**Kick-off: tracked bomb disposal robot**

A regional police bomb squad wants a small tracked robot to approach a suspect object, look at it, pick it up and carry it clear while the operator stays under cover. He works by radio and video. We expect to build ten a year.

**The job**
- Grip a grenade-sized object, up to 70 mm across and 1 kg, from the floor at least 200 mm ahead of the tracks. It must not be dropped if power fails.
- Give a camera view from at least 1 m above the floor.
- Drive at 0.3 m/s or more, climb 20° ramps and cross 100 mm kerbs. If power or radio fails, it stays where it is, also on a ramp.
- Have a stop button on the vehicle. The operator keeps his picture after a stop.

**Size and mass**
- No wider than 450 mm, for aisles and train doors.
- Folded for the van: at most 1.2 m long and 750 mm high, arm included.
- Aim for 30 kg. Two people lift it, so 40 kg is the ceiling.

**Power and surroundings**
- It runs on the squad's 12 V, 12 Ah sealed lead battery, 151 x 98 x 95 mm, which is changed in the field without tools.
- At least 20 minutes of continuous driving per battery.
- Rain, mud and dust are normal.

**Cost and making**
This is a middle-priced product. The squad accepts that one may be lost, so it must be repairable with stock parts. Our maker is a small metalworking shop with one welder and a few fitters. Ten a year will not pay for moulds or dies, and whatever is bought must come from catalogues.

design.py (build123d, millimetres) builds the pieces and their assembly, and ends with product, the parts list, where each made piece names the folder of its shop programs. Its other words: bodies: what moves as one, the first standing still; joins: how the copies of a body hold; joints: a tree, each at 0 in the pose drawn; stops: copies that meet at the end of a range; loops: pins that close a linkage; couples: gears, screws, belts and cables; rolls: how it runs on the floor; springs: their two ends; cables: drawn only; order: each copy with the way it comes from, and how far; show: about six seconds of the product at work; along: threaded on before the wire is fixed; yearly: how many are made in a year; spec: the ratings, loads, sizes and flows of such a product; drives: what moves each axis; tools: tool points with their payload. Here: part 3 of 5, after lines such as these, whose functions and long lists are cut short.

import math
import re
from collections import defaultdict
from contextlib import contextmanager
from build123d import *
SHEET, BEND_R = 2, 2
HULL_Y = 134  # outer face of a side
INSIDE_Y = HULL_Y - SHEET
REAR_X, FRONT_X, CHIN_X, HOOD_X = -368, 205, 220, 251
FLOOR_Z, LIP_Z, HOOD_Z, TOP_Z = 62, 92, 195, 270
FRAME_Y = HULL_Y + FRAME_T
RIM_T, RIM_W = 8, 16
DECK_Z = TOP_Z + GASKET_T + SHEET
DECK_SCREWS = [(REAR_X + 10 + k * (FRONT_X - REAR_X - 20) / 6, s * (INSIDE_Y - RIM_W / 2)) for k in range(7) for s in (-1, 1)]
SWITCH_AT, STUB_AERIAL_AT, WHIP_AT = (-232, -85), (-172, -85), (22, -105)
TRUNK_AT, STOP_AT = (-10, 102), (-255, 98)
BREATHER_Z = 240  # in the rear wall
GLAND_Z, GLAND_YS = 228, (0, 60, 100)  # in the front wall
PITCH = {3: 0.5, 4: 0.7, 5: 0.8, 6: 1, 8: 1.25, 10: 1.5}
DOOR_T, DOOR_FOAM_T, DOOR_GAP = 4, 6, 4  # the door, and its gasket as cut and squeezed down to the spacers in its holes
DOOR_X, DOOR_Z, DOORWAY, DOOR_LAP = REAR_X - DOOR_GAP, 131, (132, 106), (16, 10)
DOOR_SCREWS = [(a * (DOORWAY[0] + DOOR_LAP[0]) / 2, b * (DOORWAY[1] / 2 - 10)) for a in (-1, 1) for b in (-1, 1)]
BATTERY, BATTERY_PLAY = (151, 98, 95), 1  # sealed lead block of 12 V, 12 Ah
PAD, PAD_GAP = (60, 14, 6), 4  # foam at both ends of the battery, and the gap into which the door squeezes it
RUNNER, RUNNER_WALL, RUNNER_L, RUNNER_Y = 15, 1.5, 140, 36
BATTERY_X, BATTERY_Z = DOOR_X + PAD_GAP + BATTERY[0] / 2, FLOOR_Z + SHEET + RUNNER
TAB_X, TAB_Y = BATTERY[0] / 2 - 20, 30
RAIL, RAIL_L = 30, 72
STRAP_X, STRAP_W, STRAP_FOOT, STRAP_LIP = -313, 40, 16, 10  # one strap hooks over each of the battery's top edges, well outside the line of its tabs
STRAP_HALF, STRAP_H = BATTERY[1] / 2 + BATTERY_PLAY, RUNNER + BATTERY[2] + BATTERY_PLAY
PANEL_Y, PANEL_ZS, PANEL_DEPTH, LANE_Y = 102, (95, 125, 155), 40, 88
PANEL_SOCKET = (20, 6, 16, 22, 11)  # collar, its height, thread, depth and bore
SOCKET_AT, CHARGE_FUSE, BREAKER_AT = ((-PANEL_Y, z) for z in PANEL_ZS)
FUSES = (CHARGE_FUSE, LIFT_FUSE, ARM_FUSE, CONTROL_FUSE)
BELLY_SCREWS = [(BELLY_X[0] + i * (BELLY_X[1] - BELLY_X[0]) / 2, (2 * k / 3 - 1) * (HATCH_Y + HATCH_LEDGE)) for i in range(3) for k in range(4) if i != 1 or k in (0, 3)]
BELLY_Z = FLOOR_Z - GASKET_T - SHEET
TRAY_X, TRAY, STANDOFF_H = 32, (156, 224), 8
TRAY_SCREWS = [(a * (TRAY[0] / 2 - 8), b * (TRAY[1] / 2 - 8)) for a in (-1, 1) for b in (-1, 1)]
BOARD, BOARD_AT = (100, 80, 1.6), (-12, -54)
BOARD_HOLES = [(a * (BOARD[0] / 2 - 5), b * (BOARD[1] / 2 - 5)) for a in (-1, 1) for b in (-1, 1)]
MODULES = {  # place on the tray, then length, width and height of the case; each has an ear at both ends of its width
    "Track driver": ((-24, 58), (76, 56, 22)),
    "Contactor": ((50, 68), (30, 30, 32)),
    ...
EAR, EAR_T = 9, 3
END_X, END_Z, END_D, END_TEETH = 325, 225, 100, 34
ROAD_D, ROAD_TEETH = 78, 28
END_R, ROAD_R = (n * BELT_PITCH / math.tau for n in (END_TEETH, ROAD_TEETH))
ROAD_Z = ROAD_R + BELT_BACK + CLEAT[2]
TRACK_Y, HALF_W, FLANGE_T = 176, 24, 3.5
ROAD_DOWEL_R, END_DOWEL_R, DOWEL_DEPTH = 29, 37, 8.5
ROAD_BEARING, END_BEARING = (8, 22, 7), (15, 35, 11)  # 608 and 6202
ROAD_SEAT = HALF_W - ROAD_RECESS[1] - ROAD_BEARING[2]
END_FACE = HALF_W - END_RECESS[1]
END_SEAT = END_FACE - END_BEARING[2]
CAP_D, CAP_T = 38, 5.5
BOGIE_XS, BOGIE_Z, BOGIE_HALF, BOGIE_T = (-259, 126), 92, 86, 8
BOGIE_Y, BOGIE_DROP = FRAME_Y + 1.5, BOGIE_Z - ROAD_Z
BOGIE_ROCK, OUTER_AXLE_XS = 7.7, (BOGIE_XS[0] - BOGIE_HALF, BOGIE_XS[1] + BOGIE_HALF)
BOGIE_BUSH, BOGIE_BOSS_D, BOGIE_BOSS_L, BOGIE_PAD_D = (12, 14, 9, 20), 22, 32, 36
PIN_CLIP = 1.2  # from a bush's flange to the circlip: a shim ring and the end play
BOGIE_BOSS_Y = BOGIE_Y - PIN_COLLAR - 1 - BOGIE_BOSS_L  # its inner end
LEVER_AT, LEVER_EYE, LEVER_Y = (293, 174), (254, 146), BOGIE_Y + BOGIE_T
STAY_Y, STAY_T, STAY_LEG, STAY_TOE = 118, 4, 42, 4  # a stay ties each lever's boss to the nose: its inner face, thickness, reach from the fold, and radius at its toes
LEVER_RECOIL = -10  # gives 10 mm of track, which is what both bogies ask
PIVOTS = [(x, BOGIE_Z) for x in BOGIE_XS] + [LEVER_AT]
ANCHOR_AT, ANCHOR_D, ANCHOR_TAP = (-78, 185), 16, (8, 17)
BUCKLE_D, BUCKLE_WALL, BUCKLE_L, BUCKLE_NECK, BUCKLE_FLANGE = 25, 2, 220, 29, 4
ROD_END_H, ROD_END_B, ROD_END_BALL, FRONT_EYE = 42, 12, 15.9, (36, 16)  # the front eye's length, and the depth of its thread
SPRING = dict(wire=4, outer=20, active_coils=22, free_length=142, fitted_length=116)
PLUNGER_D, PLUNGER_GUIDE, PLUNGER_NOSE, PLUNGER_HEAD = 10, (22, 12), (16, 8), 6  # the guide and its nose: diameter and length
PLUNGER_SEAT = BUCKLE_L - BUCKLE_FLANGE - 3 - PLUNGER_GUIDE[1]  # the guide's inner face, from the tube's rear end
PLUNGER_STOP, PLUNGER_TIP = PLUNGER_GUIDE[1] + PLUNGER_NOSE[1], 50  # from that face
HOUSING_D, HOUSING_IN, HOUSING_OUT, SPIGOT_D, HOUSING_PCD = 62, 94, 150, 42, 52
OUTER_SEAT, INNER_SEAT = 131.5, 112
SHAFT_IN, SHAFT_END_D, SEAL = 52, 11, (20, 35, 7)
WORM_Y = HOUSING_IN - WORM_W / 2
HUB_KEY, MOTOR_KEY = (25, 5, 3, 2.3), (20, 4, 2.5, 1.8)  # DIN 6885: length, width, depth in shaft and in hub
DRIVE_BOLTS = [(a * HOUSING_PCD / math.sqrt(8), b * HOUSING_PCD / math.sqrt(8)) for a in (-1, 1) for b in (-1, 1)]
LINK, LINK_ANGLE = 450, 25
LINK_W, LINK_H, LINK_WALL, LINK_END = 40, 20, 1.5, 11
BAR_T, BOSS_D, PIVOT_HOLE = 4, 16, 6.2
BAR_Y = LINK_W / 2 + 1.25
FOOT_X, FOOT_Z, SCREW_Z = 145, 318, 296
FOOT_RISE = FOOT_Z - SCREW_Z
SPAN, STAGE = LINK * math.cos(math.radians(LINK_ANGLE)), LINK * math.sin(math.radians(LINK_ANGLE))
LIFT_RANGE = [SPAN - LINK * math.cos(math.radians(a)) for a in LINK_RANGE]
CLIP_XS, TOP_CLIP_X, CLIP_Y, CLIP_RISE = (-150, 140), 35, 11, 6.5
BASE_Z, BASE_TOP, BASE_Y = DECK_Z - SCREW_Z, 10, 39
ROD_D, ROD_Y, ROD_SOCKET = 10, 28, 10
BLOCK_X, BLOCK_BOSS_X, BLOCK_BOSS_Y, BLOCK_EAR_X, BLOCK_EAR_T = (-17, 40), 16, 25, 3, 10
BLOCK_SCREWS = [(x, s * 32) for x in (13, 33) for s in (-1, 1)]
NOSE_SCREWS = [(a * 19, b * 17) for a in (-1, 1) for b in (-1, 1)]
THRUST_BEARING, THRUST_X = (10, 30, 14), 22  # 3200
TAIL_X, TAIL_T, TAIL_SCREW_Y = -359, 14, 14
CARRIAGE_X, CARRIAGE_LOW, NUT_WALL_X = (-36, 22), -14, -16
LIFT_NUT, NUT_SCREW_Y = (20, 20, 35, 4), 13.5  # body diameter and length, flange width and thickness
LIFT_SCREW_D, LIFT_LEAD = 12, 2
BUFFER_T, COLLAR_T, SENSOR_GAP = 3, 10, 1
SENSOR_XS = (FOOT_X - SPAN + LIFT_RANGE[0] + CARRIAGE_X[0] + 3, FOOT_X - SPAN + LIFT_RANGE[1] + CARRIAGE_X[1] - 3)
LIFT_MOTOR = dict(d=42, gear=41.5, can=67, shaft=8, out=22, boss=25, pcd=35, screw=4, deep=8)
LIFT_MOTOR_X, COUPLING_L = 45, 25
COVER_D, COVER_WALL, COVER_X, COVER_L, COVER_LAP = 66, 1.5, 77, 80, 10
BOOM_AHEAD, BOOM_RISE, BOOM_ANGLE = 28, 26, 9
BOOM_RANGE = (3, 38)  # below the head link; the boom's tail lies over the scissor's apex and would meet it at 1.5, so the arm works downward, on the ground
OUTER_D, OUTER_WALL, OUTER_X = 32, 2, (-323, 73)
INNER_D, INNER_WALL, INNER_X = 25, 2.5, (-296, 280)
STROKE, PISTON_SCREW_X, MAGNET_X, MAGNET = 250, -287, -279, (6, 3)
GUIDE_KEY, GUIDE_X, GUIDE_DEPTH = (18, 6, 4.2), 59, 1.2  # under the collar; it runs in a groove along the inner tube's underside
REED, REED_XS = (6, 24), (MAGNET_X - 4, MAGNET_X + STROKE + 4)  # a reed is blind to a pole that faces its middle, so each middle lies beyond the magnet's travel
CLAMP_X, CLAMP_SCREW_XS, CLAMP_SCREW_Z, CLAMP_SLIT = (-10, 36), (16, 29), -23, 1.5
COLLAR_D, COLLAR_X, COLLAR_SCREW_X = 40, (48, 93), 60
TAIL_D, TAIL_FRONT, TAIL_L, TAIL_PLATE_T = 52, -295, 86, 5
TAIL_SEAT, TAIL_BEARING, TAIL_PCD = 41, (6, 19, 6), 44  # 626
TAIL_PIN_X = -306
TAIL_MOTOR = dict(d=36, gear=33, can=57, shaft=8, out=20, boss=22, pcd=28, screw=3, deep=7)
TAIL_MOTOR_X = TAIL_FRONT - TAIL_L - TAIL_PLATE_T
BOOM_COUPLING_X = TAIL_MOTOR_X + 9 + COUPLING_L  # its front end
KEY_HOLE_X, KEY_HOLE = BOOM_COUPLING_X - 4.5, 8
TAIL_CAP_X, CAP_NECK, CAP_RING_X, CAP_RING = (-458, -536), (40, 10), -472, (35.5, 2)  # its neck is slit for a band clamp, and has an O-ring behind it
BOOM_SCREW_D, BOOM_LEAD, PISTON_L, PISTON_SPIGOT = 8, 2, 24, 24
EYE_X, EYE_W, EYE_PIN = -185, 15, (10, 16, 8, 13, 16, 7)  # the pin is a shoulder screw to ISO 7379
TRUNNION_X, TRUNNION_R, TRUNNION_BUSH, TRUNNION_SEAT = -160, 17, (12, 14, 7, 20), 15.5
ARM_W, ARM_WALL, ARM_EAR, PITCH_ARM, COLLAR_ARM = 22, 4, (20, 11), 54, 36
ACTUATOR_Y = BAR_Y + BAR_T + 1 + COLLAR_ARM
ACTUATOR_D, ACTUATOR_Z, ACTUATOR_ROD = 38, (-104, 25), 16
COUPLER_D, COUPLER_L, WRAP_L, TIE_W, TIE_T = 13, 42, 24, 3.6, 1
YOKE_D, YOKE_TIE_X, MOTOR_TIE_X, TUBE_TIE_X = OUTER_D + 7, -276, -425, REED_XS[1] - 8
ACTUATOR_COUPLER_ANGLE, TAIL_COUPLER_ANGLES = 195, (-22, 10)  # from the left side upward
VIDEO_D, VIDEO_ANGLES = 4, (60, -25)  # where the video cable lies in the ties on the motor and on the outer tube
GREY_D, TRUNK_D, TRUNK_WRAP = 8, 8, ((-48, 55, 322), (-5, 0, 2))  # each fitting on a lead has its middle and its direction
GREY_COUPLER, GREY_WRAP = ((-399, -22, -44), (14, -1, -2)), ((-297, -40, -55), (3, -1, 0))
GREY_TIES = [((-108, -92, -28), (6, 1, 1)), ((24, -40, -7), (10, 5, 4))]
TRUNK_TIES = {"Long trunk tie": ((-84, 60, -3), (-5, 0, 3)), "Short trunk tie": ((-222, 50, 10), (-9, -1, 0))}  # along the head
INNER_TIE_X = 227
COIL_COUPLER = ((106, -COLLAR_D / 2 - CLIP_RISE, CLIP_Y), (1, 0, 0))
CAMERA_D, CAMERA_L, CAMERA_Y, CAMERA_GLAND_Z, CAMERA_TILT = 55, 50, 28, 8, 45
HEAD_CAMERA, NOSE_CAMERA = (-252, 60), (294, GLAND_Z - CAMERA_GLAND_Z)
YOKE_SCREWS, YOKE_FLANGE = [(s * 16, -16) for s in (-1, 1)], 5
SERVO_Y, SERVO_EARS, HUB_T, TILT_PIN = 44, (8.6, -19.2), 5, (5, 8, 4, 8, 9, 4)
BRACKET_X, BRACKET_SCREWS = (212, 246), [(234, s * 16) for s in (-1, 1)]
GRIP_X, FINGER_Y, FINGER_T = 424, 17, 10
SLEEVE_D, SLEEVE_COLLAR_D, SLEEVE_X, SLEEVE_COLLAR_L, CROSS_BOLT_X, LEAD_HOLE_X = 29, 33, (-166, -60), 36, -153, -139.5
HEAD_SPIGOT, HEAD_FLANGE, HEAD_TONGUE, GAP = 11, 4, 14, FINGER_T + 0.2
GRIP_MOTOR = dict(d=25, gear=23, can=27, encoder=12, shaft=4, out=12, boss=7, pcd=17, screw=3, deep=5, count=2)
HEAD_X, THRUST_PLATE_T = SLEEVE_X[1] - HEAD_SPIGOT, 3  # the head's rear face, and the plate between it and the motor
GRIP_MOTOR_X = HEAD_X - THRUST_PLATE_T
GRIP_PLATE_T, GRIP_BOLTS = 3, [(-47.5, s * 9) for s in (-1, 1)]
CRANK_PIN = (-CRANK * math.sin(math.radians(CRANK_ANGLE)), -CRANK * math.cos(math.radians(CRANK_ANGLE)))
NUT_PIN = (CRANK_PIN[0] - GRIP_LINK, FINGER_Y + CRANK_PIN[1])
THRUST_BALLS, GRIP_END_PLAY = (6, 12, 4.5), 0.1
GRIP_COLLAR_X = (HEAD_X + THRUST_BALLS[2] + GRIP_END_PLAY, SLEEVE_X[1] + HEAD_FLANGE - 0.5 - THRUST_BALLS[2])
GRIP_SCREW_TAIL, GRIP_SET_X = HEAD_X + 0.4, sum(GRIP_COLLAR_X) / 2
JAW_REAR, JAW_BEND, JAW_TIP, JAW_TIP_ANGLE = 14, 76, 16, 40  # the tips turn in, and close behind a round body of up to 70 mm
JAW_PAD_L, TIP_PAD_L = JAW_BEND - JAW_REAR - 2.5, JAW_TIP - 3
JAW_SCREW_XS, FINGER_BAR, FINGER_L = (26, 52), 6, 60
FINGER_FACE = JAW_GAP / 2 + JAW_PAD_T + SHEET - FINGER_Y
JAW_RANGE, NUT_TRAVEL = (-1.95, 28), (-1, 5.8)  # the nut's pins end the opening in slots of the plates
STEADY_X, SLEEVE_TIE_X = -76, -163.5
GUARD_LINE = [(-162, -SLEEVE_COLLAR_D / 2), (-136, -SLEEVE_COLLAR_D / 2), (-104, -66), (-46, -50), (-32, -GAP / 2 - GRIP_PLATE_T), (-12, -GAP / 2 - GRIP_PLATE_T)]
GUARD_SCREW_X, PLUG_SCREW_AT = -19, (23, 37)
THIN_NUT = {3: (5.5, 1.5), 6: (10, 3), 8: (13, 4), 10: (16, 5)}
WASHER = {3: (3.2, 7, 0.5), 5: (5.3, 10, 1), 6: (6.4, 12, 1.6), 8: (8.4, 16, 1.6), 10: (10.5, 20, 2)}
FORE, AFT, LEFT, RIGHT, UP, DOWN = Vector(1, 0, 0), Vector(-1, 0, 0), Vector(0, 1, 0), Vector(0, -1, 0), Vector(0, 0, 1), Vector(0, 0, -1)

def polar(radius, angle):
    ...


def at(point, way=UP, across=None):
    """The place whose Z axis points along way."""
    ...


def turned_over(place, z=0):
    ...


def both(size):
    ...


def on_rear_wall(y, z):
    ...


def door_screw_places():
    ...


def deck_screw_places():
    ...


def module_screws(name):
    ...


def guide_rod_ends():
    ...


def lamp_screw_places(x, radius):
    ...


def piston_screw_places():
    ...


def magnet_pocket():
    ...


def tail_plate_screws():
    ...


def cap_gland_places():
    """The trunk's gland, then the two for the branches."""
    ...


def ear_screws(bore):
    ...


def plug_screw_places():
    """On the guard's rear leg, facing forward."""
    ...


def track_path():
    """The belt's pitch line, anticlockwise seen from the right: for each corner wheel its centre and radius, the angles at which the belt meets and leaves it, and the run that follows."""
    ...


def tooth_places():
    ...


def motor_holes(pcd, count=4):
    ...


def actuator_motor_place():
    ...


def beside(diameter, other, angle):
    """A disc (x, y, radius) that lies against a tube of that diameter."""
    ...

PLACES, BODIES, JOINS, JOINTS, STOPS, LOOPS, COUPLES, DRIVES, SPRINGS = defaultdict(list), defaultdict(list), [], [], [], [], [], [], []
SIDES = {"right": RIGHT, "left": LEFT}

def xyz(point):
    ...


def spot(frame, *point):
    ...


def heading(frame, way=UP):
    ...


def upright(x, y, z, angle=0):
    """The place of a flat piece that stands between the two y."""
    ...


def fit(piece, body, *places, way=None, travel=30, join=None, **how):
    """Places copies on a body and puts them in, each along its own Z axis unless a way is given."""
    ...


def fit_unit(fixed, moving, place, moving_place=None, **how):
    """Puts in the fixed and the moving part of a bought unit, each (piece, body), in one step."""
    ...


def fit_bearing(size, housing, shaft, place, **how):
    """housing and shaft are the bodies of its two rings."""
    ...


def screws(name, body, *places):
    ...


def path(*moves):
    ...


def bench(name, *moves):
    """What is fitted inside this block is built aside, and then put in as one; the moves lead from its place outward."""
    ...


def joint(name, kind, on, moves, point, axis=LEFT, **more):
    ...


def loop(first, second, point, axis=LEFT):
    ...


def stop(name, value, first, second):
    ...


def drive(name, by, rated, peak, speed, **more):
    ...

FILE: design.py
def lay_hull():
    floor = FLOOR_Z + SHEET
    (pan,) = fit("Floor pan", "hull", Pos())
    fit("Clinch nut M5", "hull", *[Pos(x, y, floor) for x, y in BELLY_SCREWS], *[turned_over(place, -SHEET) for place in door_screw_places()], travel=5, join=("press", pan))
    with bench("nose", FORE * 60):
        (nose,) = fit("Nose", "hull", Pos(), join=("weld", pan))
        fit("Clinch nut M4", "hull", *[at((x, y, HOOD_Z - SHEET), DOWN) for x, y in BRACKET_SCREWS], travel=5, join=("press", nose))
    fit("Battery runner", "hull", *[Pos(REAR_X + SHEET + BEND_R + RUNNER_L / 2, y, floor + RUNNER / 2) for y in both(RUNNER_Y)], join=("weld", pan))
    beside_battery = [Pos(BATTERY_X + BATTERY[0] / 2 - RAIL_L / 2 - 2, 0, floor) * Rot(0, 0, a) * Pos(0, STRAP_HALF) for a in (0, 180)]
    rails = fit("Battery rail", "hull", *beside_battery, Pos(BATTERY_X + BATTERY[0] / 2 + PAD_GAP, 0, floor) * Rot(0, 0, -90), join=("weld", pan))
    fit("Battery strap", "hull", *[Pos(STRAP_X, 0, floor) * Rot(0, 0, a) for a in both(90)], join=("weld", pan))
    sides = [fit("Hull side", "hull", upright(0, (way.Y * HULL_Y, way.Y * INSIDE_Y), 0), way=way, join=("weld", pan, nose))[0] for way in SIDES.values()]
    fit("Anchor bar", "hull", at((ANCHOR_AT[0], 0, ANCHOR_AT[1]), LEFT), travel=2 * LEVER_Y, join=("weld", *sides))
    bosses = {}
    for (name, way), side in zip(SIDES.items(), sides):
        with bench(f"{name} frame", way * 40):
            (frame,) = fit("Side frame", "hull", upright(0, (way.Y * HULL_Y, way.Y * FRAME_Y), 0), join=("weld", side))
            bosses[name] = fit("Bogie boss", "hull", *[at((x, way.Y * BOGIE_BOSS_Y, z), way) for x, z in PIVOTS], way=-way, join=("weld", frame))
        stay = upright(LEVER_AT[0], (way.Y * STAY_Y, way.Y * (STAY_Y + STAY_T)), LEVER_AT[1])
        fit("Boss stay", "hull", stay, join=("weld", nose, bosses[name][-1]), **path(way * -25, FORE * 60))  # TIG fillets along its inner face
    (rim,) = fit("Deck rim", "hull", Pos(0, 0, TOP_Z - RIM_T), join=("weld", pan, nose, *sides))
    fit("Battery pad", "hull", at((BATTERY_X + BATTERY[0] / 2 + PAD_GAP, 0, floor + RAIL - PAD[1] / 2), AFT), join=("glue", rails[-1]), **path(AFT * 10, UP * 200))
    return rim, bosses


def lay_rear_panel():
    """Every fuse is changed, and the breaker reset, from outside."""
    behind, breather, breaker = path(FORE * (PANEL_DEPTH + 5), UP * 200), on_rear_wall(0, BREATHER_Z), on_rear_wall(*BREAKER_AT)
    fit("Breather", "hull", breather, travel=12)
    fit("Panel nut M12", "hull", turned_over(breather, -SHEET), **behind)
    fit("Charging socket", "hull", on_rear_wall(*SOCKET_AT))
    fit("Fuse holder", "hull", *[on_rear_wall(*place) for place in FUSES], travel=PANEL_DEPTH + 5)
    fit("Panel nut M16", "hull", *[turned_over(on_rear_wall(*place), -SHEET) for place in (SOCKET_AT, *FUSES)], **behind)
    fit("Breaker", "hull", breaker, **path(FORE * 35, UP * 140))
    fit("Panel nut M12", "hull", breaker, travel=16)


def wheel_place(x, z, way, radius, teeth):
    """The middle of a wheel, turned so that its grooves meet the belt's teeth."""
    start = 0
    for corner_x, corner_z, corner_r, meets, leaves, run in track_path():
        if (corner_x, corner_z) == (x, z):
            angle, distance = (meets + leaves) / 2, start + corner_r * (leaves - meets) / 2
            break
        start += corner_r * (leaves - meets)
        if corner_z == z and corner_x < x < corner_x + run - 1:
            angle, distance = leaves, start + x - corner_x
            break
        start += run
    tooth = min(tooth_places(), key=lambda s: abs(s - distance))
    across = polar(1, math.degrees(angle + (tooth - distance) / radius) - 180 / teeth)
    return at((x, way.Y * TRACK_Y, z), way, (across[0], 0, across[1]))


def fit_hub_cap(body, wheel):
    fit("Hub cap", body, wheel * Pos(0, 0, END_FACE))
    screws("Sunk screw M6x16", body, wheel * Pos(0, 0, END_FACE + CAP_T))


def lay_track_drive(side, way):
    body, wheel = f"{side} sprocket", wheel_place(-END_X, END_Z, way, END_R, END_TEETH)
    fixed, turning = at((-END_X, 0, END_Z), way), wheel * Pos(0, 0, -TRACK_Y)
    with bench(f"{side} drive", way * -80, FORE * 20, UP * 100):
        (shaft,) = fit("Drive shaft", body, turning)
        outer = fit_bearing("6202", "hull", body, fixed * Pos(0, 0, OUTER_SEAT), way=-way, travel=100)
        (housing,) = fit("Drive housing", "hull", fixed, way=-way, travel=110)
        inner = fit_bearing("6202", "hull", body, turned_over(fixed, INNER_SEAT), travel=70)
        JOINS.extend([ring, seat, "press"] for bearing in (outer, inner) for ring, seat in zip(bearing, (housing, shaft)))
        fit("Shaft circlip", body, turned_over(turning, INNER_SEAT - END_BEARING[2] - 0.2), travel=60, join=("snap", shaft))
        fit("Shaft seal", "hull", turned_over(fixed, HOUSING_OUT), way=way, travel=60, join=("press", housing))
        for name, z, diameter, key in (("Motor key", WORM_Y, SHAFT_END_D, MOTOR_KEY), ("Hub key", TRACK_Y, END_BEARING[0], HUB_KEY)):
            fit(name, body, turning * at((diameter / 2 - key[2], 0, z), FORE, UP), travel=8, join=("press", shaft))  # tapped into its seat, and trapped there by the hub
    case = at((-END_X, way.Y * WORM_Y, END_Z), RIGHT)
    motor = fit_unit(("Track motor", "hull"), ("Track motor output", body), case, turning * Pos(0, 0, WORM_Y), **path(way * -46, FORE * 20, UP * 120))
    screws("Cap screw M5x55", "hull", *[fixed * Pos(x, y, FRAME_Y) for x, y in DRIVE_BOLTS])
    halves = fit("Sprocket half", body, turned_over(wheel), way=way, travel=50) + fit("Sprocket half", body, wheel)
    fit_hub_cap(body, wheel)
    joint(f"{side} track", "hinge", "hull", body, wheel.position)
    drive(f"{side} track", motor, 5, 15, 510, brake=True)
    return halves


def lay_wheel(name, half, bearing, seat, dowel_r, spacer_name, carrier, wheel, travel):
    """Two halves on dowels, with a bearing from each side and a spacer between the inner rings."""
    way = heading(wheel)
    with bench(name, way * travel):
        halves = fit(half, name, turned_over(wheel))
        dowels = fit("Dowel 3x16", name, *[wheel * Pos(x, 0, -8) for x in both(dowel_r)], join=("press", *halves))
        halves += fit(half, name, wheel, join=("press", *dowels))
        rings = [fit_bearing(bearing, name, carrier, turned_over(wheel, -seat))[0]]
        fit(spacer_name, carrier, wheel * Pos(0, 0, -seat), travel=50)
        rings += [fit_bearing(bearing, name, carrier, wheel * Pos(0, 0, seat))[0]]
        JOINS.extend([ring, seated, "press"] for ring, seated in zip(rings, halves))
    joint(name, "hinge", carrier, name, wheel.position)
    return halves


def fit_pin_clip(body, flange, pin, **how):
    """A shim ring and a circlip on a pin's end; flange is the place on the last bush's flange."""
    fit("Shim ring", body, flange * Pos(0, 0, PIN_CLIP - 1), **how)
    fit("Pin circlip", body, flange * Pos(0, 0, PIN_CLIP), join=("snap", pin), **how)


@contextmanager
def on_pivot(body, piece, pivot, boss):
    """A plate on a pin of its own, which turns in a boss's two bushes; what is fitted inside this block goes on with the plate."""
    way, inner = heading(pivot), turned_over(pivot, BOGIE_BOSS_Y)
    from_inside = path(way * -20, UP * 200)
    fit("Bogie bush", "hull", pivot * Pos(0, 0, BOGIE_BOSS_Y + BOGIE_BOSS_L), travel=15, join=("press", boss))
    fit("Bogie bush", "hull", inner, join=("press", boss), **from_inside)
    with bench(body, way * 50):
        fit(piece, body, upright(pivot.position.X, (way.Y * BOGIE_Y, way.Y * LEVER_Y), pivot.position.Z))
        (pin,) = fit("Bogie pin", body, pivot * Pos(0, 0, BOGIE_Y), way=-way)
        fit("Lock nut M10", body, pivot * Pos(0, 0, LEVER_Y))
        yield
    fit_pin_clip(body, inner * Pos(0, 0, 1), pin, **from_inside)
    fit("Boss cap", "hull", pivot * Pos(0, 0, BOGIE_BOSS_Y), join=("press", boss), **from_inside)


def lay_bogie(name, x, way, frame, boss):
    pivot, wheels, rock = at((x, 0, BOGIE_Z), way), {}, math.copysign(BOGIE_ROCK, x)
    joint(name, "hinge", "hull", name, spot(pivot, 0, 0, BOGIE_Y), range=sorted((0, rock)), holds_by="load")  # the track and the ground set it
    with on_pivot(name, "Bogie plate", pivot, boss):
        for end, offset in zip(("rear", "front"), both(BOGIE_HALF)):
            wheel, axle = wheel_place(x + offset, ROAD_Z, way, ROAD_R, ROAD_TEETH), at((x + offset, 0, ROAD_Z), way)
            fit("Road wheel standoff", name, axle * Pos(0, 0, BOGIE_Y + BOGIE_T))
            wheels[f"{name} {end} wheel"] = lay_wheel(f"{name} {end} wheel", "Road wheel half", "608", ROAD_SEAT, ROAD_DOWEL_R, "Road wheel spacer", name, wheel, 30)
            head, inside_face = axle * Pos(0, 0, TRACK_Y + ROAD_SEAT + ROAD_BEARING[2]), turned_over(axle, BOGIE_Y)
            if x + offset in OUTER_AXLE_XS:
                screws("Button screw M8x75", name, head)
                stop(name, 0, *fit("Bogie stop", name, at(inside_face.position, -way, (-offset, 0, 0))), frame)
                fit("Lock nut M8", name, inside_face * Pos(0, 0, BOGIE_T))
            else:
                screws("Button screw M8x65", name, head)
                stop(name, rock, *fit("Lock nut M8", name, inside_face), frame)
    return wheels


def lay_turnbuckle(side, way):
    """The tube is turned on its rear rod end until 10 N presses the middle of the track's top run down by 8 mm."""
    body, plunger, lever = (f"{side} {name}" for name in ("turnbuckle", "plunger", "lever"))
    anchor, eye = (Vector(x, way.Y * (LEVER_Y + ROD_END_B / 2), z) for x, z in (ANCHOR_AT, LEVER_EYE))
    forward, middle = (eye - anchor).normalized(), (anchor + eye) / 2
    rear = at(middle - forward * (BUCKLE_L / 2 - BUCKLE_FLANGE), forward, way)
    seat = rear * Pos(0, 0, PLUNGER_SEAT)
    spring_seat = seat * Pos(0, 0, -WASHER[10][2])
    spring_end = spring_seat * Pos(0, 0, -SPRING["fitted_length"])
    with bench(body, way * 60):
        (barrel_tube,) = fit("Turnbuckle tube", body, rear)
        fit("Turnbuckle end", body, turned_over(rear), join=("weld", barrel_tube))
        with bench(plunger, forward * 150):
            (rod,) = fit("Plunger", plunger, seat)
            (spring,) = fit("Track spring", body, spring_end, travel=175)
            (inner_stop,) = fit("Washer M10", body, spring_seat, travel=55)
            (guide,) = fit("Plunger guide", body, seat, travel=55)
            (outer_stop,) = fit("Washer M8", plunger, seat * Pos(0, 0, PLUNGER_STOP), travel=35)
            fit("Lock nut M8", plunger, seat * Pos(0, 0, PLUNGER_STOP + WASHER[8][2]))
        fit("Guide circlip", body, seat * Pos(0, 0, PLUNGER_GUIDE[1]), travel=40, join=("snap", barrel_tube))
        fit("Jam nut", plunger, at(eye - forward * (FRONT_EYE[0] + THIN_NUT[8][1]), forward, way))
        fit_unit(("Front rod end", plunger), ("Front rod end ball", lever), at(eye, way, -forward), way=forward, travel=20)
        with bench(f"{body} rod end", forward * -20):
            fit_unit(("Rod end", body), ("Rod end ball", "hull"), at(anchor, way, forward))
            fit("Jam nut", body, at(middle - forward * (BUCKLE_L / 2 + BUCKLE_NECK), -forward, way), way=forward)
    screws("Cap screw M8x25", "hull", at(anchor + way * (ROD_END_B / 2), way))
    screws("Cap screw M8x20", lever, at(eye + way * (ROD_END_B / 2), way))
    joint(body, "hinge", "hull", body, anchor)
    joint(plunger, "slide", body, plunger, seat.position, forward)
    loop(plunger, lever, eye)
    SPRINGS.append({"copy": spring, "from": [plunger, xyz(spring_end.position)], "to": [body, xyz(spring_seat.position)]})
    stop(lever, LEVER_RECOIL, rod, inner_stop)
    stop(lever, 0, outer_stop, guide)


def lay_idler(side, way, boss):
    """The lever carries the front wheel; with the turnbuckle slackened and one eye unbolted, it swings back and the track comes off."""
    name, lever, wheel = f"{side} idler", f"{side} lever", wheel_place(END_X, END_Z, way, END_R, END_TEETH)
    pivot, axle = at((LEVER_AT[0], 0, LEVER_AT[1]), way), at((END_X, 0, END_Z), way)
    joint(lever, "hinge", "hull", lever, spot(pivot, 0, 0, BOGIE_Y), range=[LEVER_RECOIL, 0])
    with on_pivot(lever, "Idler lever", pivot, boss):
        fit("Idler axle", lever, axle * Pos(0, 0, LEVER_Y))
        fit("Lock nut M10", lever, turned_over(axle, BOGIE_Y))
    halves = lay_wheel(name, "Idler half", "6202", END_SEAT, END_DOWEL_R, "Idler spacer", lever, wheel, 50)
    fit_hub_cap(lever, wheel)
    lay_turnbuckle(side, way)
    return {name: halves}


def lay_running_gear(bosses):
    road_wheels = []
    for k, (side, way) in enumerate(SIDES.items()):
        wheels = {}
        for end, x, boss in zip(("rear", "front"), BOGIE_XS, bosses[side]):
            wheels |= lay_bogie(f"{side} {end} bogie", x, way, f"Side frame-{k + 1}", boss)
        road_wheels += wheels.items()
        wheels |= lay_idler(side, way, bosses[side][-1])
        sprocket = lay_track_drive(side, way)
        (track,) = fit("Track", "hull", at((0, way.Y * TRACK_Y, 0), RIGHT), in_place="wound")
        COUPLES.extend({"follows": name, "drive": f"{side} track", "between": list(pair), "belt": track} for name, halves in wheels.items() for pair in zip(halves, sprocket))
    return road_wheels


def fit_gasket(piece, face, places, seat, washer="Washer M5", **washers):
    """Self-adhesive foam, with a washer or spacer in each hole to take the screw's force."""
    fit(piece, "hull", face, join=("glue", seat))
    fit(washer, "hull", *[face * Pos(place) for place in places], travel=5, **washers)


def lay_tray():
    with bench("tray", UP * 50):
        (tray,) = fit("Electronics tray", "hull", TRAY_PLACE)
        posts = [TRAY_PLACE * Pos(BOARD_AT) * Pos(hole) for hole in BOARD_HOLES]
        fit("Standoff M3x8", "hull", *posts, way=DOWN, join=("press", tray))
        fit("Control board", "hull", BOARD_PLACE)
        screws("Cap screw M3x6", "hull", *[post * Pos(0, 0, STANDOFF_H + BOARD[2]) for post in posts])
        for name, (place, _) in MODULES.items():
            fit(name, "hull", TRAY_PLACE * Pos(*place, SHEET))
            screws("Cap screw M3x6", "hull", *[TRAY_PLACE * Pos(x, y, SHEET + EAR_T) for x, y in module_screws(name)])
    screws("Cap screw M4x8", "hull", *[TRAY_PLACE * Pos(x, y, SHEET) for x, y in TRAY_SCREWS])

def lay_belly():
    """It drops 46 mm, and then slides out from under the standing robot."""
    with bench("belly", DOWN * 50):
        (plate,) = fit("Belly plate", "hull", Pos(0, 0, BELLY_Z))
        fit("Standoff M4x8", "hull", *[Pos(TRAY_X + x, y, BELLY_Z) for x, y in TRAY_SCREWS], way=DOWN, join=("press", plate))
        fit_gasket("Belly gasket", Pos(0, 0, BELLY_Z + SHEET), BELLY_SCREWS, plate)
        lay_tray()
    screws("Button screw M5x8", "hull", *[at((x, y, BELLY_Z), DOWN) for x, y in BELLY_SCREWS])


def lay_battery():
    """It slides on the runners and under the straps, and the door presses it against the front rail. Every spare battery has its own cover, stuck on with acrylic tape."""
    with bench("battery", AFT * (BATTERY[0] + 10)):
        (battery,) = fit("Battery", "hull", Pos(BATTERY_X, 0, BATTERY_Z))
        fit("Terminal cover", "hull", Pos(BATTERY_X - TAB_X, 0, BATTERY_Z + BATTERY[2]), join=("glue", battery))
    place = on_rear_wall(0, DOOR_Z) * Pos(0, 0, DOOR_GAP)
    with bench("door", AFT * 20):
        (door,) = fit("Battery door", "hull", place)
        fit_gasket("Door gasket", turned_over(place), DOOR_SCREWS, door, "Door spacer", join=("glue", door))
        fit("Battery pad", "hull", *[at((DOOR_X, 0, BATTERY_Z + BATTERY[2] * k / 4), FORE) for k in (1, 3)], join=("glue", door))
    fit("Thumb screw", "hull", *[screw * Pos(0, 0, DOOR_GAP + DOOR_T) for screw in door_screw_places()], travel=18)


def lay_fittings(rim):
    for y in GLAND_YS:
        gland = at((FRONT_X, y, GLAND_Z), FORE)
        fit("Gland M12", "hull", gland, travel=12)
        fit("Panel nut M12", "hull", turned_over(gland, -SHEET), **path(AFT * 90, UP * 70))
    fit("Camera bracket", "hull", Pos(), way=FORE, travel=80)
    screws("Button screw M4x8", "hull", *[Pos(x, y, HOOD_Z + SHEET) for x, y in BRACKET_SCREWS])
    fit_camera("nose camera", "hull", NOSE_CAMERA_PLACE, FORE * 70)
    screws("Button screw M4x8", "hull", *[NOSE_CAMERA_PLACE * at(way * (CAMERA_Y + SHEET), way) for way in SIDES.values()])
    fit_gasket("Deck gasket", Pos(0, 0, TOP_Z), deck_screw_places(), rim)
    with bench("deck", UP * 50):
        fit("Deck", "hull", Pos(0, 0, DECK_Z - SHEET))
        switch = Pos(*SWITCH_AT, DECK_Z)
        pair = fit_unit(("Main switch", "hull"), ("Main switch knob", "main switch"), switch, travel=35)
        joint("main switch", "hinge", "hull", "main switch", switch.position, UP, range=[0, 90], holds_by=pair)
        button = Pos(*STOP_AT, DECK_Z)
        pair = fit_unit(("Stop button", "hull"), ("Stop button head", "stop button"), button, travel=50)
        joint("stop button", "slide", "hull", "stop button", button.position, DOWN, range=[0, 5], holds_by=pair)
        fit("Panel nut M22", "hull", *[turned_over(place, -SHEET) for place in (switch, button)], travel=50)
        for name, place in (("Video aerial", STUB_AERIAL_AT), ("Command aerial", WHIP_AT)):
            fit(name, "hull", Pos(*place, DECK_Z))
            fit("Thin nut M6", "hull", at((*place, DECK_Z - SHEET), DOWN))
        fit("Trunk socket", "hull", Pos(*TRUNK_AT, DECK_Z))
        fit("Panel nut M16", "hull", at((*TRUNK_AT, DECK_Z - SHEET), DOWN))
        fit("Limit sensor", "hull", *[Pos(x, ROD_Y, SCREW_Z + CARRIAGE_LOW - SENSOR_GAP) for x in SENSOR_XS])
        fit("Thin nut M8x1", "hull", *[at((x, ROD_Y, z), way) for x in SENSOR_XS for z, way in ((DECK_Z, UP), (DECK_Z - SHEET, DOWN))])
    screws("Button screw M5x10", "hull", *[Pos(x, y, DECK_Z) for x, y in DECK_SCREWS])


def fit_camera(name, body, place, move, hub=False):
    with bench(name, move):
        fit("Camera", body, place)
        fit("Camera window", body, place * at((CAMERA_L / 2 - 4, 0, 0), FORE))
        fit("Camera gland", body, place * at((-CAMERA_L / 2, 0, CAMERA_GLAND_Z), AFT))
        if hub:
            return fit("Tilt hub", body, place * at((0, CAMERA_Y, 0), LEFT))


def fit_pivot_bushes(body, frame, seat):
    """A flanged bush from each side of a piece as wide as a link."""
    fit("Pivot bush", body, *[frame * at(way * (LINK_W / 2), way) for way in SIDES.values()], travel=12, join=("press", seat))


def lay_lift_base():
    foot, tail, carriage = Pos(FOOT_X, 0, SCREW_Z), Pos(TAIL_X, 0, SCREW_Z), Pos(FOOT_X - SPAN, 0, SCREW_Z)
    shoulder, rod_ys = foot * at((THRUST_X, 0, 0), FORE), both(ROD_Y)
    housing = foot * Pos(BLOCK_X[1], 0, 0)

    def fit_buffers(x, way):
        """Rubber buffers that face the carriage at x, backed by collars."""
        places = [at((x, y, SCREW_Z), way, UP) for y in rod_ys]
        parts = [("Stop buffer", 0), ("Stop collar", BUFFER_T)][:: 1 if way == AFT else -1]
        copies = {name: fit(name, "hull", *[p * Pos(0, 0, z) for p in places], way=AFT, travel=250) for name, z in parts}
        JOINS.extend([*pair, "glue"] for pair in zip(*copies.values()))
        screws("Set screw M5x5", "hull", *[place * at((ROD_D / 2 + 5, 0, BUFFER_T + COLLAR_T / 2), FORE) for place in places])
        return copies["Stop buffer"][0]

    with bench("lift base", UP * 30):
        (block_copy,) = fit("Foot block", "hull", foot)
        fit_pivot_bushes("hull", foot * Pos(0, 0, FOOT_RISE), block_copy)
        fit_bearing("3200", "hull", "lift screw", shoulder)
        fit("Guide rod", "hull", *[at((guide_rod_ends()[0], y, SCREW_Z), FORE) for y in rod_ys], way=AFT)
        high = fit_buffers(FOOT_X - SPAN + LIFT_RANGE[1] + CARRIAGE_X[1] + 1, FORE)
        with bench("carriage", AFT * 140):
            (slider,) = fit("Carriage", "carriage", carriage)
            bushes = fit("Pivot bush", "carriage", *[carriage * at((x, y, 0), way) for x, way in zip(CARRIAGE_X, (AFT, FORE)) for y in rod_ys], join=("press", slider))
        flange = carriage * at((CARRIAGE_X[0], 0, 0), AFT)
        screw, nut = fit_unit(("Lift screw", "lift screw"), ("Lift nut", "carriage"), shoulder, flange, way=AFT, travel=600)
        screws("Cap screw M4x12", "carriage", *[flange * Pos(x, 0, LIFT_NUT[3]) for x in both(NUT_SCREW_Y)])
        for k in range(2):
            fit("Thin nut M10x1", "lift screw", shoulder * Pos(0, 0, THRUST_BEARING[2] + k * THIN_NUT[10][1]))
        (coupling,) = fit("Lift coupling", "lift screw", housing * at((LIFT_MOTOR_X - 10 - COUPLING_L, 0, 0), FORE), join=("clamp", screw))
        low = fit_buffers(FOOT_X - SPAN + LIFT_RANGE[0] + CARRIAGE_X[0] - 1, AFT)
        with bench("tail block", AFT * 30):
            (tail_block,) = fit("Tail block", "hull", tail)
            fit("Tail bush", "hull", tail * at((TAIL_T / 2, 0, 0), FORE), join=("press", tail_block))
    screws("Cap screw M5x20", "hull", *[foot * Pos(x, y, BASE_Z + BLOCK_EAR_T) for x, y in BLOCK_SCREWS])
    screws("Cap screw M5x45", "hull", *[tail * Pos(0, y, BASE_TOP) for y in both(TAIL_SCREW_Y)])
    with bench("lift motor", FORE * 60):
        fit("Lift housing", "hull", housing)
        face = housing * at((LIFT_MOTOR_X, 0, 0), AFT)
        motor = fit_unit(("Lift motor", "hull"), ("Lift motor shaft", "lift screw"), face, way=FORE, travel=80)
        screws("Cap screw M4x12", "hull", *[face * Pos(x, y, 5) for x, y, _ in motor_holes(LIFT_MOTOR["pcd"])])
    JOINS.append([coupling, motor[1], "clamp"])
    screws("Cap screw M4x55", "hull", *[housing * at((LIFT_MOTOR_X, y, z), FORE) for y, z in NOSE_SCREWS])
    cover = housing * Pos(COVER_X, 0, 0)
    with bench("motor cover", FORE * 100):
        (sleeve,) = fit("Motor cover", "hull", cover)
        fit("Cover grommet", "hull", cover * at((COVER_L / 2, COVER_D / 2, 0), LEFT), travel=8, join=("snap", sleeve))
    screws("Tapping screw 2.9x9.5", "hull", *[cover * at((COVER_LAP / 2, way.Y * COVER_D / 2, 0), way) for way in SIDES.values()])
    fit("Lamp", "hull", cover * at((COVER_L, 0, 0), FORE))
    screws("Button screw M3x8", "hull", *[cover * place for place in lamp_screw_places(COVER_L - COVER_LAP / 2, COVER_D / 2)])
    joint("lift", "slide", "hull", "carriage", carriage.position, FORE, range=[round(x, 2) for x in LIFT_RANGE])
    joint("lift screw", "hinge", "hull", "lift screw", shoulder.position, FORE)
    COUPLES.append({"follows": "lift screw", "drive": "lift", "ratio": -360 / LIFT_LEAD, "between": [screw, nut], "unit": True})
    stop("lift", round(LIFT_RANGE[0], 2), bushes[0], low)
    stop("lift", round(LIFT_RANGE[1], 2), bushes[2], high)
    drive("lift", motor, 2000, 3000, 5)


def pivot_point(across, up):
    """A pivot of the scissor, counted in spans back from the front foot and in stages up."""
    return Vector(FOOT_X - across * SPAN, 0, FOOT_Z + up * STAGE)


def link_frame(middle):
    return Pos(middle) * Rot(0, -LINK_ANGLE, 0)


def lay_link(body, piece, middle, pivots, clips, face):
    """A tube with its bosses and bushes; it rises forward. The bosses' seams are dressed flush for the bushes' flanges."""
    frame = link_frame(middle)
    (link,) = fit(piece, body, frame)
    for x in pivots:
        (boss,) = fit("Link boss", body, frame * at((x, -LINK_W / 2, 0), LEFT), travel=45, join=("weld", link))
        fit_pivot_bushes(body, frame * Pos(x, 0, 0), boss)
    for x in clips:
        clip = frame * at((x, CLIP_Y, face * LINK_H / 2), UP * face, FORE * face)
        fit("Cable clip", body, clip)
        screws("Tapping screw 2.9x6.5", body, clip * Pos(0, 0, 2))


def fit_sleeves(*pivots):
    for body, point in pivots:
        fit("Pivot sleeve", body, at(point + RIGHT * BAR_Y, LEFT), travel=50)


def fit_bars(piece, body, point, *pivots):
    """A flat bar on each side, falling forward, and the bolts that clamp sleeves between them."""
    bars = [fit(piece, body, upright(point.X, (way.Y * BAR_Y, way.Y * (BAR_Y + BAR_T)), point.Z, -LINK_ANGLE), way=way)[0] for way in SIDES.values()]
    fit_bolts(body, *pivots)
    return bars


def fit_bolts(body, *pivots):
    screws("Cap screw M6x60", body, *[at(point + RIGHT * (BAR_Y + BAR_T), RIGHT) for point in pivots])
    fit("Washer M6", body, *[at(point + LEFT * (BAR_Y + BAR_T), LEFT) for point in pivots])
    fit("Lock nut M6", body, *[at(point + LEFT * (BAR_Y + BAR_T + WASHER[6][2]), LEFT) for point in pivots])


def lay_scissor():
    rear, middle, front = ([pivot_point(across, stage + rise) for stage in range(3)] for across, rise in ((1, 0), (0.5, 0.5), (0, 0)))
    pivots = (-LINK / 2, 0, LINK / 2)
    with bench("lower link", UP * 40):
        lay_link("lower link", "Link tube", middle[0], pivots, [], -1)
        fit_sleeves(("carriage", rear[0]), ("lower bars", middle[0]), ("upper bars", front[1]))
    fit_bolts("carriage", rear[0])
    with bench("upper link", UP * 40):
        lay_link("upper link", "Link tube", middle[1], pivots, CLIP_XS, -1)
        fit_sleeves(("lower bars", rear[1]), ("upper bars", middle[1]), ("head", front[2]))
    fit_sleeves(("lower bars", front[0]))
    fit_bars("Link bar", "lower bars", middle[0], front[0], middle[0], rear[1])
    with bench("top link", UP * 40):
        lay_link("top link", "Top link tube", (rear[2] + middle[2]) / 2, both(LINK / 4), [TOP_CLIP_X], 1)
        fit_sleeves(("upper bars", rear[2]), ("head", middle[2]))
    fit_bars("Link bar", "upper bars", middle[1], front[1], middle[1], rear[2])
    for body, on, point in (("lower link", "carriage", rear[0]), ("lower bars", "hull", front[0]), ("upper bars", "lower link", front[1]), ("upper link", "lower bars", rear[1]), ("head", "upper link", front[2]), ("top link", "upper bars", rear[2])):
        joint(body, "hinge", on, body, point)
    for bodies, point in zip((("lower link", "lower bars"), ("upper link", "upper bars"), ("top link", "head")), middle):
        loop(*bodies, point)
    for way, plate in zip(SIDES.values(), fit_bars("Head plate", "head", HEAD.position, front[2], middle[2])):
        fit("Trunnion bush", "head", HEAD * at((TRUNNION_X, way.Y * (BAR_Y + BAR_T), 0), way), travel=10, join=("press", plate))


def lay_gripper():
    axis, plates = GRIPPER * at((0, 0, 0), FORE), [GRIPPER * Rot(a, 0, 0) for a in (0, 180)]
    up, forward = heading(GRIPPER), heading(axis)
    with bench("gripper", forward * 40):
        face = GRIPPER * at((GRIP_MOTOR_X, 0, 0), FORE, UP)
        motor = fit_unit(("Grip motor", "slider"), ("Grip motor shaft", "grip screw"), face, axis * Pos(0, 0, GRIP_MOTOR_X))
        fit("Thrust plate", "slider", axis * Pos(0, 0, GRIP_MOTOR_X))
        fit_bearing("F6-12M", "slider", "grip screw", turned_over(axis, HEAD_X + THRUST_BALLS[2]), way=forward)
        (screw,) = fit("Grip screw", "grip screw", axis)
        screws("Set screw M3x3", "grip screw", axis * at((GRIP_MOTOR["shaft"] * 3 / 8 + 3, 0, GRIP_SET_X), FORE))
        fit_bearing("F6-12M", "slider", "grip screw", axis * Pos(0, 0, GRIP_COLLAR_X[1]), travel=40)
        fit("Gripper head", "slider", axis, travel=50)
        screws("Cap screw M3x22", "slider", *[axis * Pos(0, y, SLEEVE_X[1] + HEAD_FLANGE) for y in both(GRIP_MOTOR["pcd"] / 2)])
        (sleeve,) = fit("Gripper sleeve", "slider", axis, way=-forward, travel=80)
        fit("Sleeve grommet", "slider", axis * at((SLEEVE_COLLAR_D / 2, 0, LEAD_HOLE_X), FORE), travel=8, join=("snap", sleeve))
        screws("Button screw M3x6", "slider", *[axis * at((way.X * SLEEVE_D / 2, 0, SLEEVE_X[1] - HEAD_SPIGOT / 2), way) for way in (FORE, AFT)])
        steady = GRIPPER * Pos(STEADY_X, 0, GRIP_MOTOR["d"] / 2 + 10)  # its tip takes up the motor's play in the sleeve
        with bench("steady screw", up * 12):
            screws("Cap screw M3x10", "slider", steady)
            fit("Thin nut M3", "slider", GRIPPER * Pos(STEADY_X, 0, SLEEVE_D / 2), way=-up, travel=5)
        tips, pins = [], []
        with bench("fingers", forward * 20):
            (nut,) = fit("Grip nut", "grip nut", GRIPPER * Pos(NUT_PIN[0], 0))
            for side, half in zip(("left", "right"), plates):
                finger, link, root = f"{side} finger", f"{side} finger link", half * Pos(0, FINGER_Y)
                fit("Grip link", link, half * Pos(*NUT_PIN, -1.5), way=forward)
                pins += fit("Dowel 3x14", "grip nut", half * Pos(*NUT_PIN, -7), join=("press", nut))
                with bench(finger, heading(half, LEFT) * 30):
                    (bar,) = fit("Finger", finger, root)
                    jaw = root * at((0, FINGER_FACE, 0), RIGHT)
                    (plate,) = fit("Jaw plate", finger, jaw)
                    screws("Button screw M3x8", finger, *[root * at((x, FINGER_FACE + FINGER_BAR, 0), LEFT) for x in JAW_SCREW_XS])
                    fit("Jaw pad", finger, jaw * Pos(JAW_REAR, 0, SHEET), join=("glue", plate))
                    tips += fit("Tip pad", finger, jaw * Pos(JAW_BEND, 0, 0) * Rot(0, -JAW_TIP_ANGLE, 0) * Pos(JAW_TIP - TIP_PAD_L, 0, SHEET), join=("glue", plate))
                    fit("Finger sleeve", "slider", root * Pos(0, 0, -GAP / 2))
                fit("Dowel 3x10", finger, root * Pos(*CRANK_PIN, -FINGER_T / 2), join=("press", bar))
                joint("jaws" if side == "left" else finger, "hinge", "slider", finger, root.position, heading(half), **({"range": list(JAW_RANGE)} if side == "left" else {}))
                joint(link, "hinge", finger, link, spot(root, *CRANK_PIN), up)
                loop(link, "grip nut", spot(half, *NUT_PIN), up)
        cheeks = fit("Gripper plate", "slider", *[half * Pos(0, 0, GAP / 2) for half in plates])
        for name, half, bolts in (("Button screw M4x30", plates[1], GRIP_BOLTS), ("Button screw M4x25", plates[0], [(0, y) for y in both(FINGER_Y)])):
            screws(name, "slider", *[half * Pos(x, y, GAP / 2 + GRIP_PLATE_T) for x, y in bolts])
            fit("Lock nut M4", "slider", *[turned_over(half * Pos(x, y), -GAP / 2 - GRIP_PLATE_T) for x, y in bolts])
        with bench("guard", -up * 30):
            fit("Gripper guard", "slider", GRIPPER)
            fit("Gripper plug", "slider", PLUG_PLACE, way=-heading(PLUG_PLACE))
            screws("Button screw M3x8", "slider", *[GRIPPER * place for place in plug_screw_places()])
        washer = turned_over(GRIPPER * Pos(GUARD_SCREW_X, 0), GUARD_LINE[-1][1] - SHEET)
        fit("Washer M3", "slider", washer, travel=5)
        screws("Button screw M3x5", "slider", washer * Pos(0, 0, WASHER[3][2]))
        fit("Sleeve tie", "slider", axis * Pos(0, 0, SLEEVE_TIE_X), join=("tie", sleeve), in_place="tied")
    screws("Cap screw M4x45", "slider", GRIPPER * Pos(CROSS_BOLT_X, 0, SLEEVE_COLLAR_D / 2))
    fit("Lock nut M4", "slider", turned_over(GRIPPER * Pos(CROSS_BOLT_X, 0), GUARD_LINE[0][1] - SHEET), travel=12)
    joint("grip nut", "slide", "slider", "grip nut", spot(GRIPPER, NUT_PIN[0], 0), forward)
    joint("grip screw", "hinge", "slider", "grip screw", axis.position, forward)
    COUPLES.append({"follows": "grip screw", "drive": "grip nut", "ratio": -360 / PITCH[6], "between": [screw, nut]})
    stop("jaws", JAW_RANGE[0], *tips)
    stop("jaws", JAW_RANGE[1], pins[0], cheeks[0])
    drive("jaws", motor, 4, 6, 8)  # both fingers together: 29 N on each side of a grenade, and 43 N at the current limit


def fit_side_clamp(piece, body, place, bore, held, travel):
    """It slides on from the front, with its lead-in first."""
    (clamp,) = fit(piece, body, place, way=heading(place, FORE), travel=travel, join=("clamp", held))
    screws("Cap screw M5x20", body, *[place * screw for screw in ear_screws(bore)])
    return clamp


def fit_tail_cap(motor):
    """The trunk and its four branches are joined in it on the bench; each branch ends in a coupler."""
    with bench("tail cap", heading(BOOM, AFT) * 40):
        (cap,) = fit("Tail cap", "boom", BOOM, join=("clamp", motor))
        fit("O-ring 35.5x2", "boom", BOOM * at((CAP_RING_X, 0, 0), FORE))
        fit("Band clamp", "boom", BOOM * at((TAIL_CAP_X[0] - CAP_NECK[1] + 0.5, 0, 0), FORE, UP), join=("clamp", cap))
        trunk, *branches = (BOOM * place for place in cap_gland_places())
        fit("Gland M16", "boom", trunk, travel=12)
        fit("Twin gland", "boom", *branches, travel=12)


def lay_telescope():
    forward, tail = heading(BOOM, FORE), BOOM * at((TAIL_FRONT, 0, 0), FORE)
    shoulder = tail * Pos(0, 0, -TAIL_SEAT)
    (outer,) = fit("Outer tube", "boom", BOOM)
    with bench("slider", -forward * 650):
        (inner,) = fit("Inner tube", "slider", BOOM)
        piston = BOOM * at((INNER_X[0], 0, 0), FORE)
        with bench("piston", -forward * 300):
            screw, nut = fit_unit(("Boom screw", "boom screw"), ("Boom piston", "slider"), shoulder, piston)
            fit("Magnet 6x3", "slider", piston * magnet_pocket() * Pos(0, 0, -MAGNET[1] - 0.5), travel=10, join=("glue", nut))
        screws("Sunk screw M3x8", "slider", *[BOOM * place for place in piston_screw_places()])
    fit_side_clamp("Pitch arm", "boom", BOOM * Pos(EYE_X, 0, 0), OUTER_D, outer, 490)
    (yoke,) = fit("Camera yoke", "boom", BOOM, way=-forward, travel=130)
    with bench("tail housing", -forward * 80):
        (housing,) = fit("Tail housing", "boom", tail, join=("glue", outer))
        (buffer,) = fit("Boom buffer", "boom", BOOM * at((OUTER_X[0], 0, 0), FORE), travel=35, join=("glue", housing))
        fit_bearing("626", "boom", "boom screw", turned_over(shoulder), travel=50)
        fit("Bore circlip", "boom", turned_over(shoulder, -TAIL_BEARING[2]), travel=45, join=("snap", housing))
    screws("Button screw M5x12", "boom", BOOM * at((TAIL_PIN_X, TAIL_D / 2, 0), LEFT))
    screws("Cap screw M3x10", "boom", *[tail * Pos(x, y, YOKE_FLANGE) for x, y in YOKE_SCREWS])
    fit("Lock nut M6", "boom screw", turned_over(shoulder, -TAIL_BEARING[2]), travel=45)
    face = BOOM * at((TAIL_MOTOR_X, 0, 0), FORE)
    (coupling,) = fit("Boom coupling", "boom screw", turned_over(face, BOOM_COUPLING_X - TAIL_MOTOR_X), travel=40, join=("clamp", screw))
    with bench("boom motor", -forward * 30):
        motor = fit_unit(("Boom motor", "boom"), ("Boom motor shaft", "boom screw"), face)
        fit("Tail motor plate", "boom", face)
        screws("Cap screw M3x10", "boom", *[face * Pos(x, y, TAIL_PLATE_T) for x, y, _ in motor_holes(TAIL_MOTOR["pcd"])])
    JOINS.append([coupling, motor[1], "clamp"])
    screws("Cap screw M3x10", "boom", *[turned_over(face * Pos(x, y)) for x, y in tail_plate_screws()])
    fit("Hole plug", "boom", BOOM * at((KEY_HOLE_X, TAIL_D / 2, 0), LEFT), travel=10, join=("press", housing))
    fit_tail_cap(motor[0])
    with bench("clamp", forward * 320):
        (clamp,) = fit("Boom clamp", "boom", BOOM, join=("clamp", outer))
        fit_pivot_bushes("boom", BOOM * Pos(0, 0, -BOOM_RISE), clamp)
    screws("Cap screw M5x30", "boom", *[BOOM * at((x, LINK_W / 2 - 6, CLAMP_SCREW_Z), LEFT) for x in CLAMP_SCREW_XS])
    (key,) = fit("Guide key", "boom", BOOM * at((GUIDE_X, 0, GUIDE_DEPTH - 0.1 - INNER_D / 2), DOWN), travel=10)
    fit("Boom collar", "boom", BOOM * at((OUTER_X[1], 0, 0), FORE), travel=260)
    clip = BOOM * at((COLLAR_SCREW_X, -COLLAR_D / 2, 0), RIGHT, AFT)
    fit("Cable clip", "boom", clip)
    screws("Button screw M3x8", "boom", clip * Pos(0, 0, 2))
    screws("Button screw M3x6", "boom", BOOM * at((COLLAR_SCREW_X, COLLAR_D / 2, 0), LEFT))
    joint("telescope", "slide", "boom", "slider", BOOM.position, forward, range=[0, STROKE])
    joint("boom screw", "hinge", "boom", "boom screw", shoulder.position, forward)
    COUPLES.append({"follows": "boom screw", "drive": "telescope", "ratio": -360 / BOOM_LEAD, "between": [screw, nut], "unit": True})
    stop("telescope", 0, nut, buffer)
    stop("telescope", STROKE, inner, key)
    drive("telescope", motor, 200, 500, 10)
    return outer, motor[0], yoke


def on_lead(point, way):
    return Location(Plane(point, x_dir=UP.cross(Vector(way)), z_dir=way))


def along_boom(x, disc):
    """The place of what lies as that disc beside the boom."""
    return at((x, *disc[:2]), FORE)


def lay_harness(outer, motor, yoke):
    """A reed switch closes about 12 mm before its end of the stroke, and stays closed from there on; the controller counts the rest on the encoder."""
    reeds = fit("Reed switch", "boom", *[BOOM * along_boom(x - REED[1] / 2, REED_DISC) for x in REED_XS], way=LEFT)
    (olive,) = fit("Actuator coupler", "boom", BOOM * ACTUATOR_COUPLER, way=RIGHT)
    black = fit("Lead coupler", "boom", *[BOOM * place for place in TAIL_COUPLERS], way=LEFT)
    for piece, x, held in (("Yoke tie", YOKE_TIE_X, (yoke, reeds[0], olive)), ("Motor tie", MOTOR_TIE_X, (motor, *black)), ("Tube tie", TUBE_TIE_X, (outer, reeds[1]))):
        fit(piece, "boom", BOOM * at((x, 0, 0), FORE), join=("tie", *held), in_place="tied")
    fit("Gripper coupler", "boom", BOOM * on_lead(*GREY_COUPLER), way=RIGHT)
    fit("Lead coupler", "boom", BOOM * on_lead(*COIL_COUPLER), way=RIGHT)
    fit("Lead tie", "boom", *[BOOM * on_lead(*tie) for tie in GREY_TIES], in_place="tied")
    fit("Inner tube tie", "slider", BOOM * at((INNER_TIE_X, 0, 0), FORE), join=("tie", "Inner tube-1"), in_place="tied")
    for piece, tie in TRUNK_TIES.items():
        fit(piece, "head", HEAD * on_lead(*tie) * Rot(0, 0, 180), in_place="tied")
    fit("Tape wrap", "boom", BOOM * on_lead(*GREY_WRAP), in_place="wound")
    fit("Tape wrap", "hull", on_lead(*TRUNK_WRAP), in_place="wound")
    fit("Trunk plug", "hull", TRUNK_PLUG_PLACE, travel=12)


def lay_boom():
    # The controller keeps the arm and a held grenade 10 mm off the lamp and the motor cover. Up to 22 degrees below the head link, every lift and stroke is free.
    # It allows more only for a pick from the ground: links at 20 degrees or less, telescope out by 130 mm or more, and pitch at most the links' angle and 14 degrees.
    # Pitch is read absolutely. After switching on, the boom goes up first, and stays above 22 degrees until telescope and lift have found their end switches
    joint("boom pitch", "hinge", "head", "boom", HEAD.position, range=[a - BOOM_ANGLE for a in BOOM_RANGE])
    with bench("boom", heading(BOOM) * 60):
        carriers = lay_telescope()
        lay_gripper()
        hub = fit_camera("head camera", "camera", HEAD_CAMERA_PLACE, heading(BOOM) * 60, hub=True)
        fit("Tilt pin", "camera", HEAD_CAMERA_PLACE * at((0, -CAMERA_Y, 0), RIGHT))
        ears = HEAD_CAMERA_PLACE * at((0, SERVO_Y, 0), RIGHT, UP)
        servo = fit_unit(("Tilt servo", "boom"), ("Tilt servo output", "camera"), ears, way=LEFT)
        JOINS.append([servo[1], *hub, "glue"])
        screws("Tapping screw 2.2x9.5", "boom", *[turned_over(ears * Pos(x, 0)) for x in SERVO_EARS])
        fit_sleeves(("head", HEAD.position))
    joint("camera tilt", "hinge", "boom", "camera", HEAD_CAMERA_PLACE.position, range=list(both(CAMERA_TILT)))
    drive("camera tilt", servo, 0.06, 0.18, 60)
    fit_bolts("head", HEAD.position)
    flange = BAR_Y + BAR_T + 1
    with bench("actuator", RIGHT * 70):
        pair = fit_unit(("Actuator", "actuator"), ("Actuator rod", "actuator rod"), ACTUATOR_PLACE, ACTUATOR_PLACE * Pos(0, 0, ACTUATOR_REACH))
        for piece in ("Actuator flange", "Actuator motor"):
            fit(piece, "actuator", ACTUATOR_PLACE * actuator_motor_place())
        collar = fit_side_clamp("Actuator collar", "actuator", ACTUATOR_PLACE * at((0, 0, 0), FORE, UP), ACTUATOR_D, pair[0], 90)
        (pin,) = fit("Trunnion pin", "actuator", HEAD * at((TRUNNION_X, -flange, 0), RIGHT), way=LEFT, join=("press", collar))
    fit_pin_clip("actuator", HEAD * at((TRUNNION_X, flange, 0), LEFT), pin, travel=10)
    fit("Eye pin", "boom", BOOM * at((EYE_X, -PITCH_ARM, 0), RIGHT), travel=35)
    joint("actuator", "hinge", "head", "actuator", ACTUATOR_PLACE.position)
    joint("actuator rod", "slide", "actuator", "actuator rod", ACTUATOR_PLACE.position, heading(ACTUATOR_PLACE))
    loop("actuator rod", "boom", spot(ACTUATOR_PLACE, 0, 0, ACTUATOR_REACH))
    drive("boom pitch", pair, 40, 47, 7)  # at its shortest lever, 134 mm; standing still it holds 160 N m
    lay_harness(*carriers)


def actuator_pose():
    """Its place on the trunnion, and how far its eye stands out."""
    trunnion = spot(HEAD, TRUNNION_X, -ACTUATOR_Y, 0)
    line = spot(BOOM, EYE_X, -ACTUATOR_Y, 0) - trunnion
    return Pos(trunnion) * Rot(0, math.degrees(math.atan2(line.X, line.Z)), 0), line.length


TRAY_PLACE = Pos(TRAY_X, 0, BELLY_Z + STANDOFF_H)
BOARD_PLACE = TRAY_PLACE * Pos(*BOARD_AT, STANDOFF_H)
NOSE_CAMERA_PLACE = Pos(NOSE_CAMERA[0], 0, NOSE_CAMERA[1])
HEAD = Pos(pivot_point(0, 2)) * Rot(0, LINK_ANGLE, 0) * Pos(BOOM_AHEAD, 0, 0)
BOOM = HEAD * Rot(0, BOOM_ANGLE, 0) * Pos(0, 0, BOOM_RISE)
HEAD_CAMERA_PLACE = BOOM * Pos(HEAD_CAMERA[0], 0, HEAD_CAMERA[1])
GRIPPER = BOOM * Pos(GRIP_X, 0, 0)
PLUG_PLACE = GRIPPER * plug_screw_places()[0] * Pos(0, 0, -SHEET)
ACTUATOR_PLACE, ACTUATOR_REACH = actuator_pose()
TRUNK_PLUG_PLACE = Pos(*TRUNK_AT, DECK_Z + PANEL_SOCKET[1])
# What the ties hold against the outer tube, the yoke and the boom's motor
MOTOR_CAN_D = TAIL_MOTOR["d"] - 0.2
REED_DISC, ACTUATOR_DISC = beside(OUTER_D, REED[0], 0), beside(YOKE_D, COUPLER_D, ACTUATOR_COUPLER_ANGLE)
TAIL_DISCS = [beside(TAIL_MOTOR["d"], COUPLER_D, angle) for angle in TAIL_COUPLER_ANGLES]
VIDEO_DISCS = [beside(diameter, VIDEO_D, angle) for diameter, angle in zip((MOTOR_CAN_D, OUTER_D), VIDEO_ANGLES)]
ACTUATOR_COUPLER, TAIL_COUPLERS = along_boom(YOKE_TIE_X + 14, ACTUATOR_DISC), [along_boom(MOTOR_TIE_X, disc) for disc in TAIL_DISCS]

DECK_RIM, BOSSES = lay_hull()
lay_rear_panel()
ROAD_WHEELS = lay_running_gear(BOSSES)
lay_fittings(DECK_RIM)
lay_lift_base()
lay_scissor()
lay_boom()
lay_belly()
lay_battery()


def placed(piece, shape):
    return [place * shape for place in PLACES[piece]]


SHEET_ALLOY, BAR_ALLOY, STEEL, STAINLESS, SHAFT_STEEL = "aluminium 5052-H32", "aluminium 6061-T6", "mild steel S235", "stainless steel 303", "steel C45"
BLUE, BLACK, GREY, ORANGE, SKY = "#1f3fb0 paint", "black paint", "grey paint", "#f0481c paint", "#5ab4e6 plastic"
BLACK_ANODISED = "#202224 aluminium"
MADE = {
    "Floor pan": (SHEET_ALLOY, BLACK),
    "Nose": (SHEET_ALLOY, BLUE),
    "Hull side": (SHEET_ALLOY, BLUE),
    "Side frame": (SHEET_ALLOY, BLACK),
    "Deck rim": (SHEET_ALLOY, BLUE),
    "Bogie boss": (BAR_ALLOY, BLACK),
    "Boss stay": (SHEET_ALLOY, BLACK),
    "Anchor bar": (BAR_ALLOY, BLUE),
    "Battery runner": (BAR_ALLOY, BLACK),
    "Battery rail": (BAR_ALLOY, BLACK),
    "Deck": (SHEET_ALLOY, BLUE),
    "Deck gasket": ("foam", "black rubber"),  # closed-cell EPDM, as are the other gaskets and the battery's pads
    "Belly plate": (SHEET_ALLOY, BLACK),
    "Belly gasket": ("foam", "black rubber"),
    "Battery strap": (SHEET_ALLOY, BLACK),
    "Battery pad": ("foam", "black rubber"),
    "Battery door": (SHEET_ALLOY, BLACK),
    "Door gasket": ("foam", "black rubber"),
    "Electronics tray": (SHEET_ALLOY, "aluminium"),
    "Control board": ("FR4", "green plastic"),
    "Camera bracket": (SHEET_ALLOY, BLACK),
    "Drive housing": (BAR_ALLOY, "aluminium"),
    "Drive shaft": (SHAFT_STEEL, "blackened steel"),
    "Sprocket half": (BAR_ALLOY, "aluminium"),
    "Idler half": (BAR_ALLOY, "aluminium"),
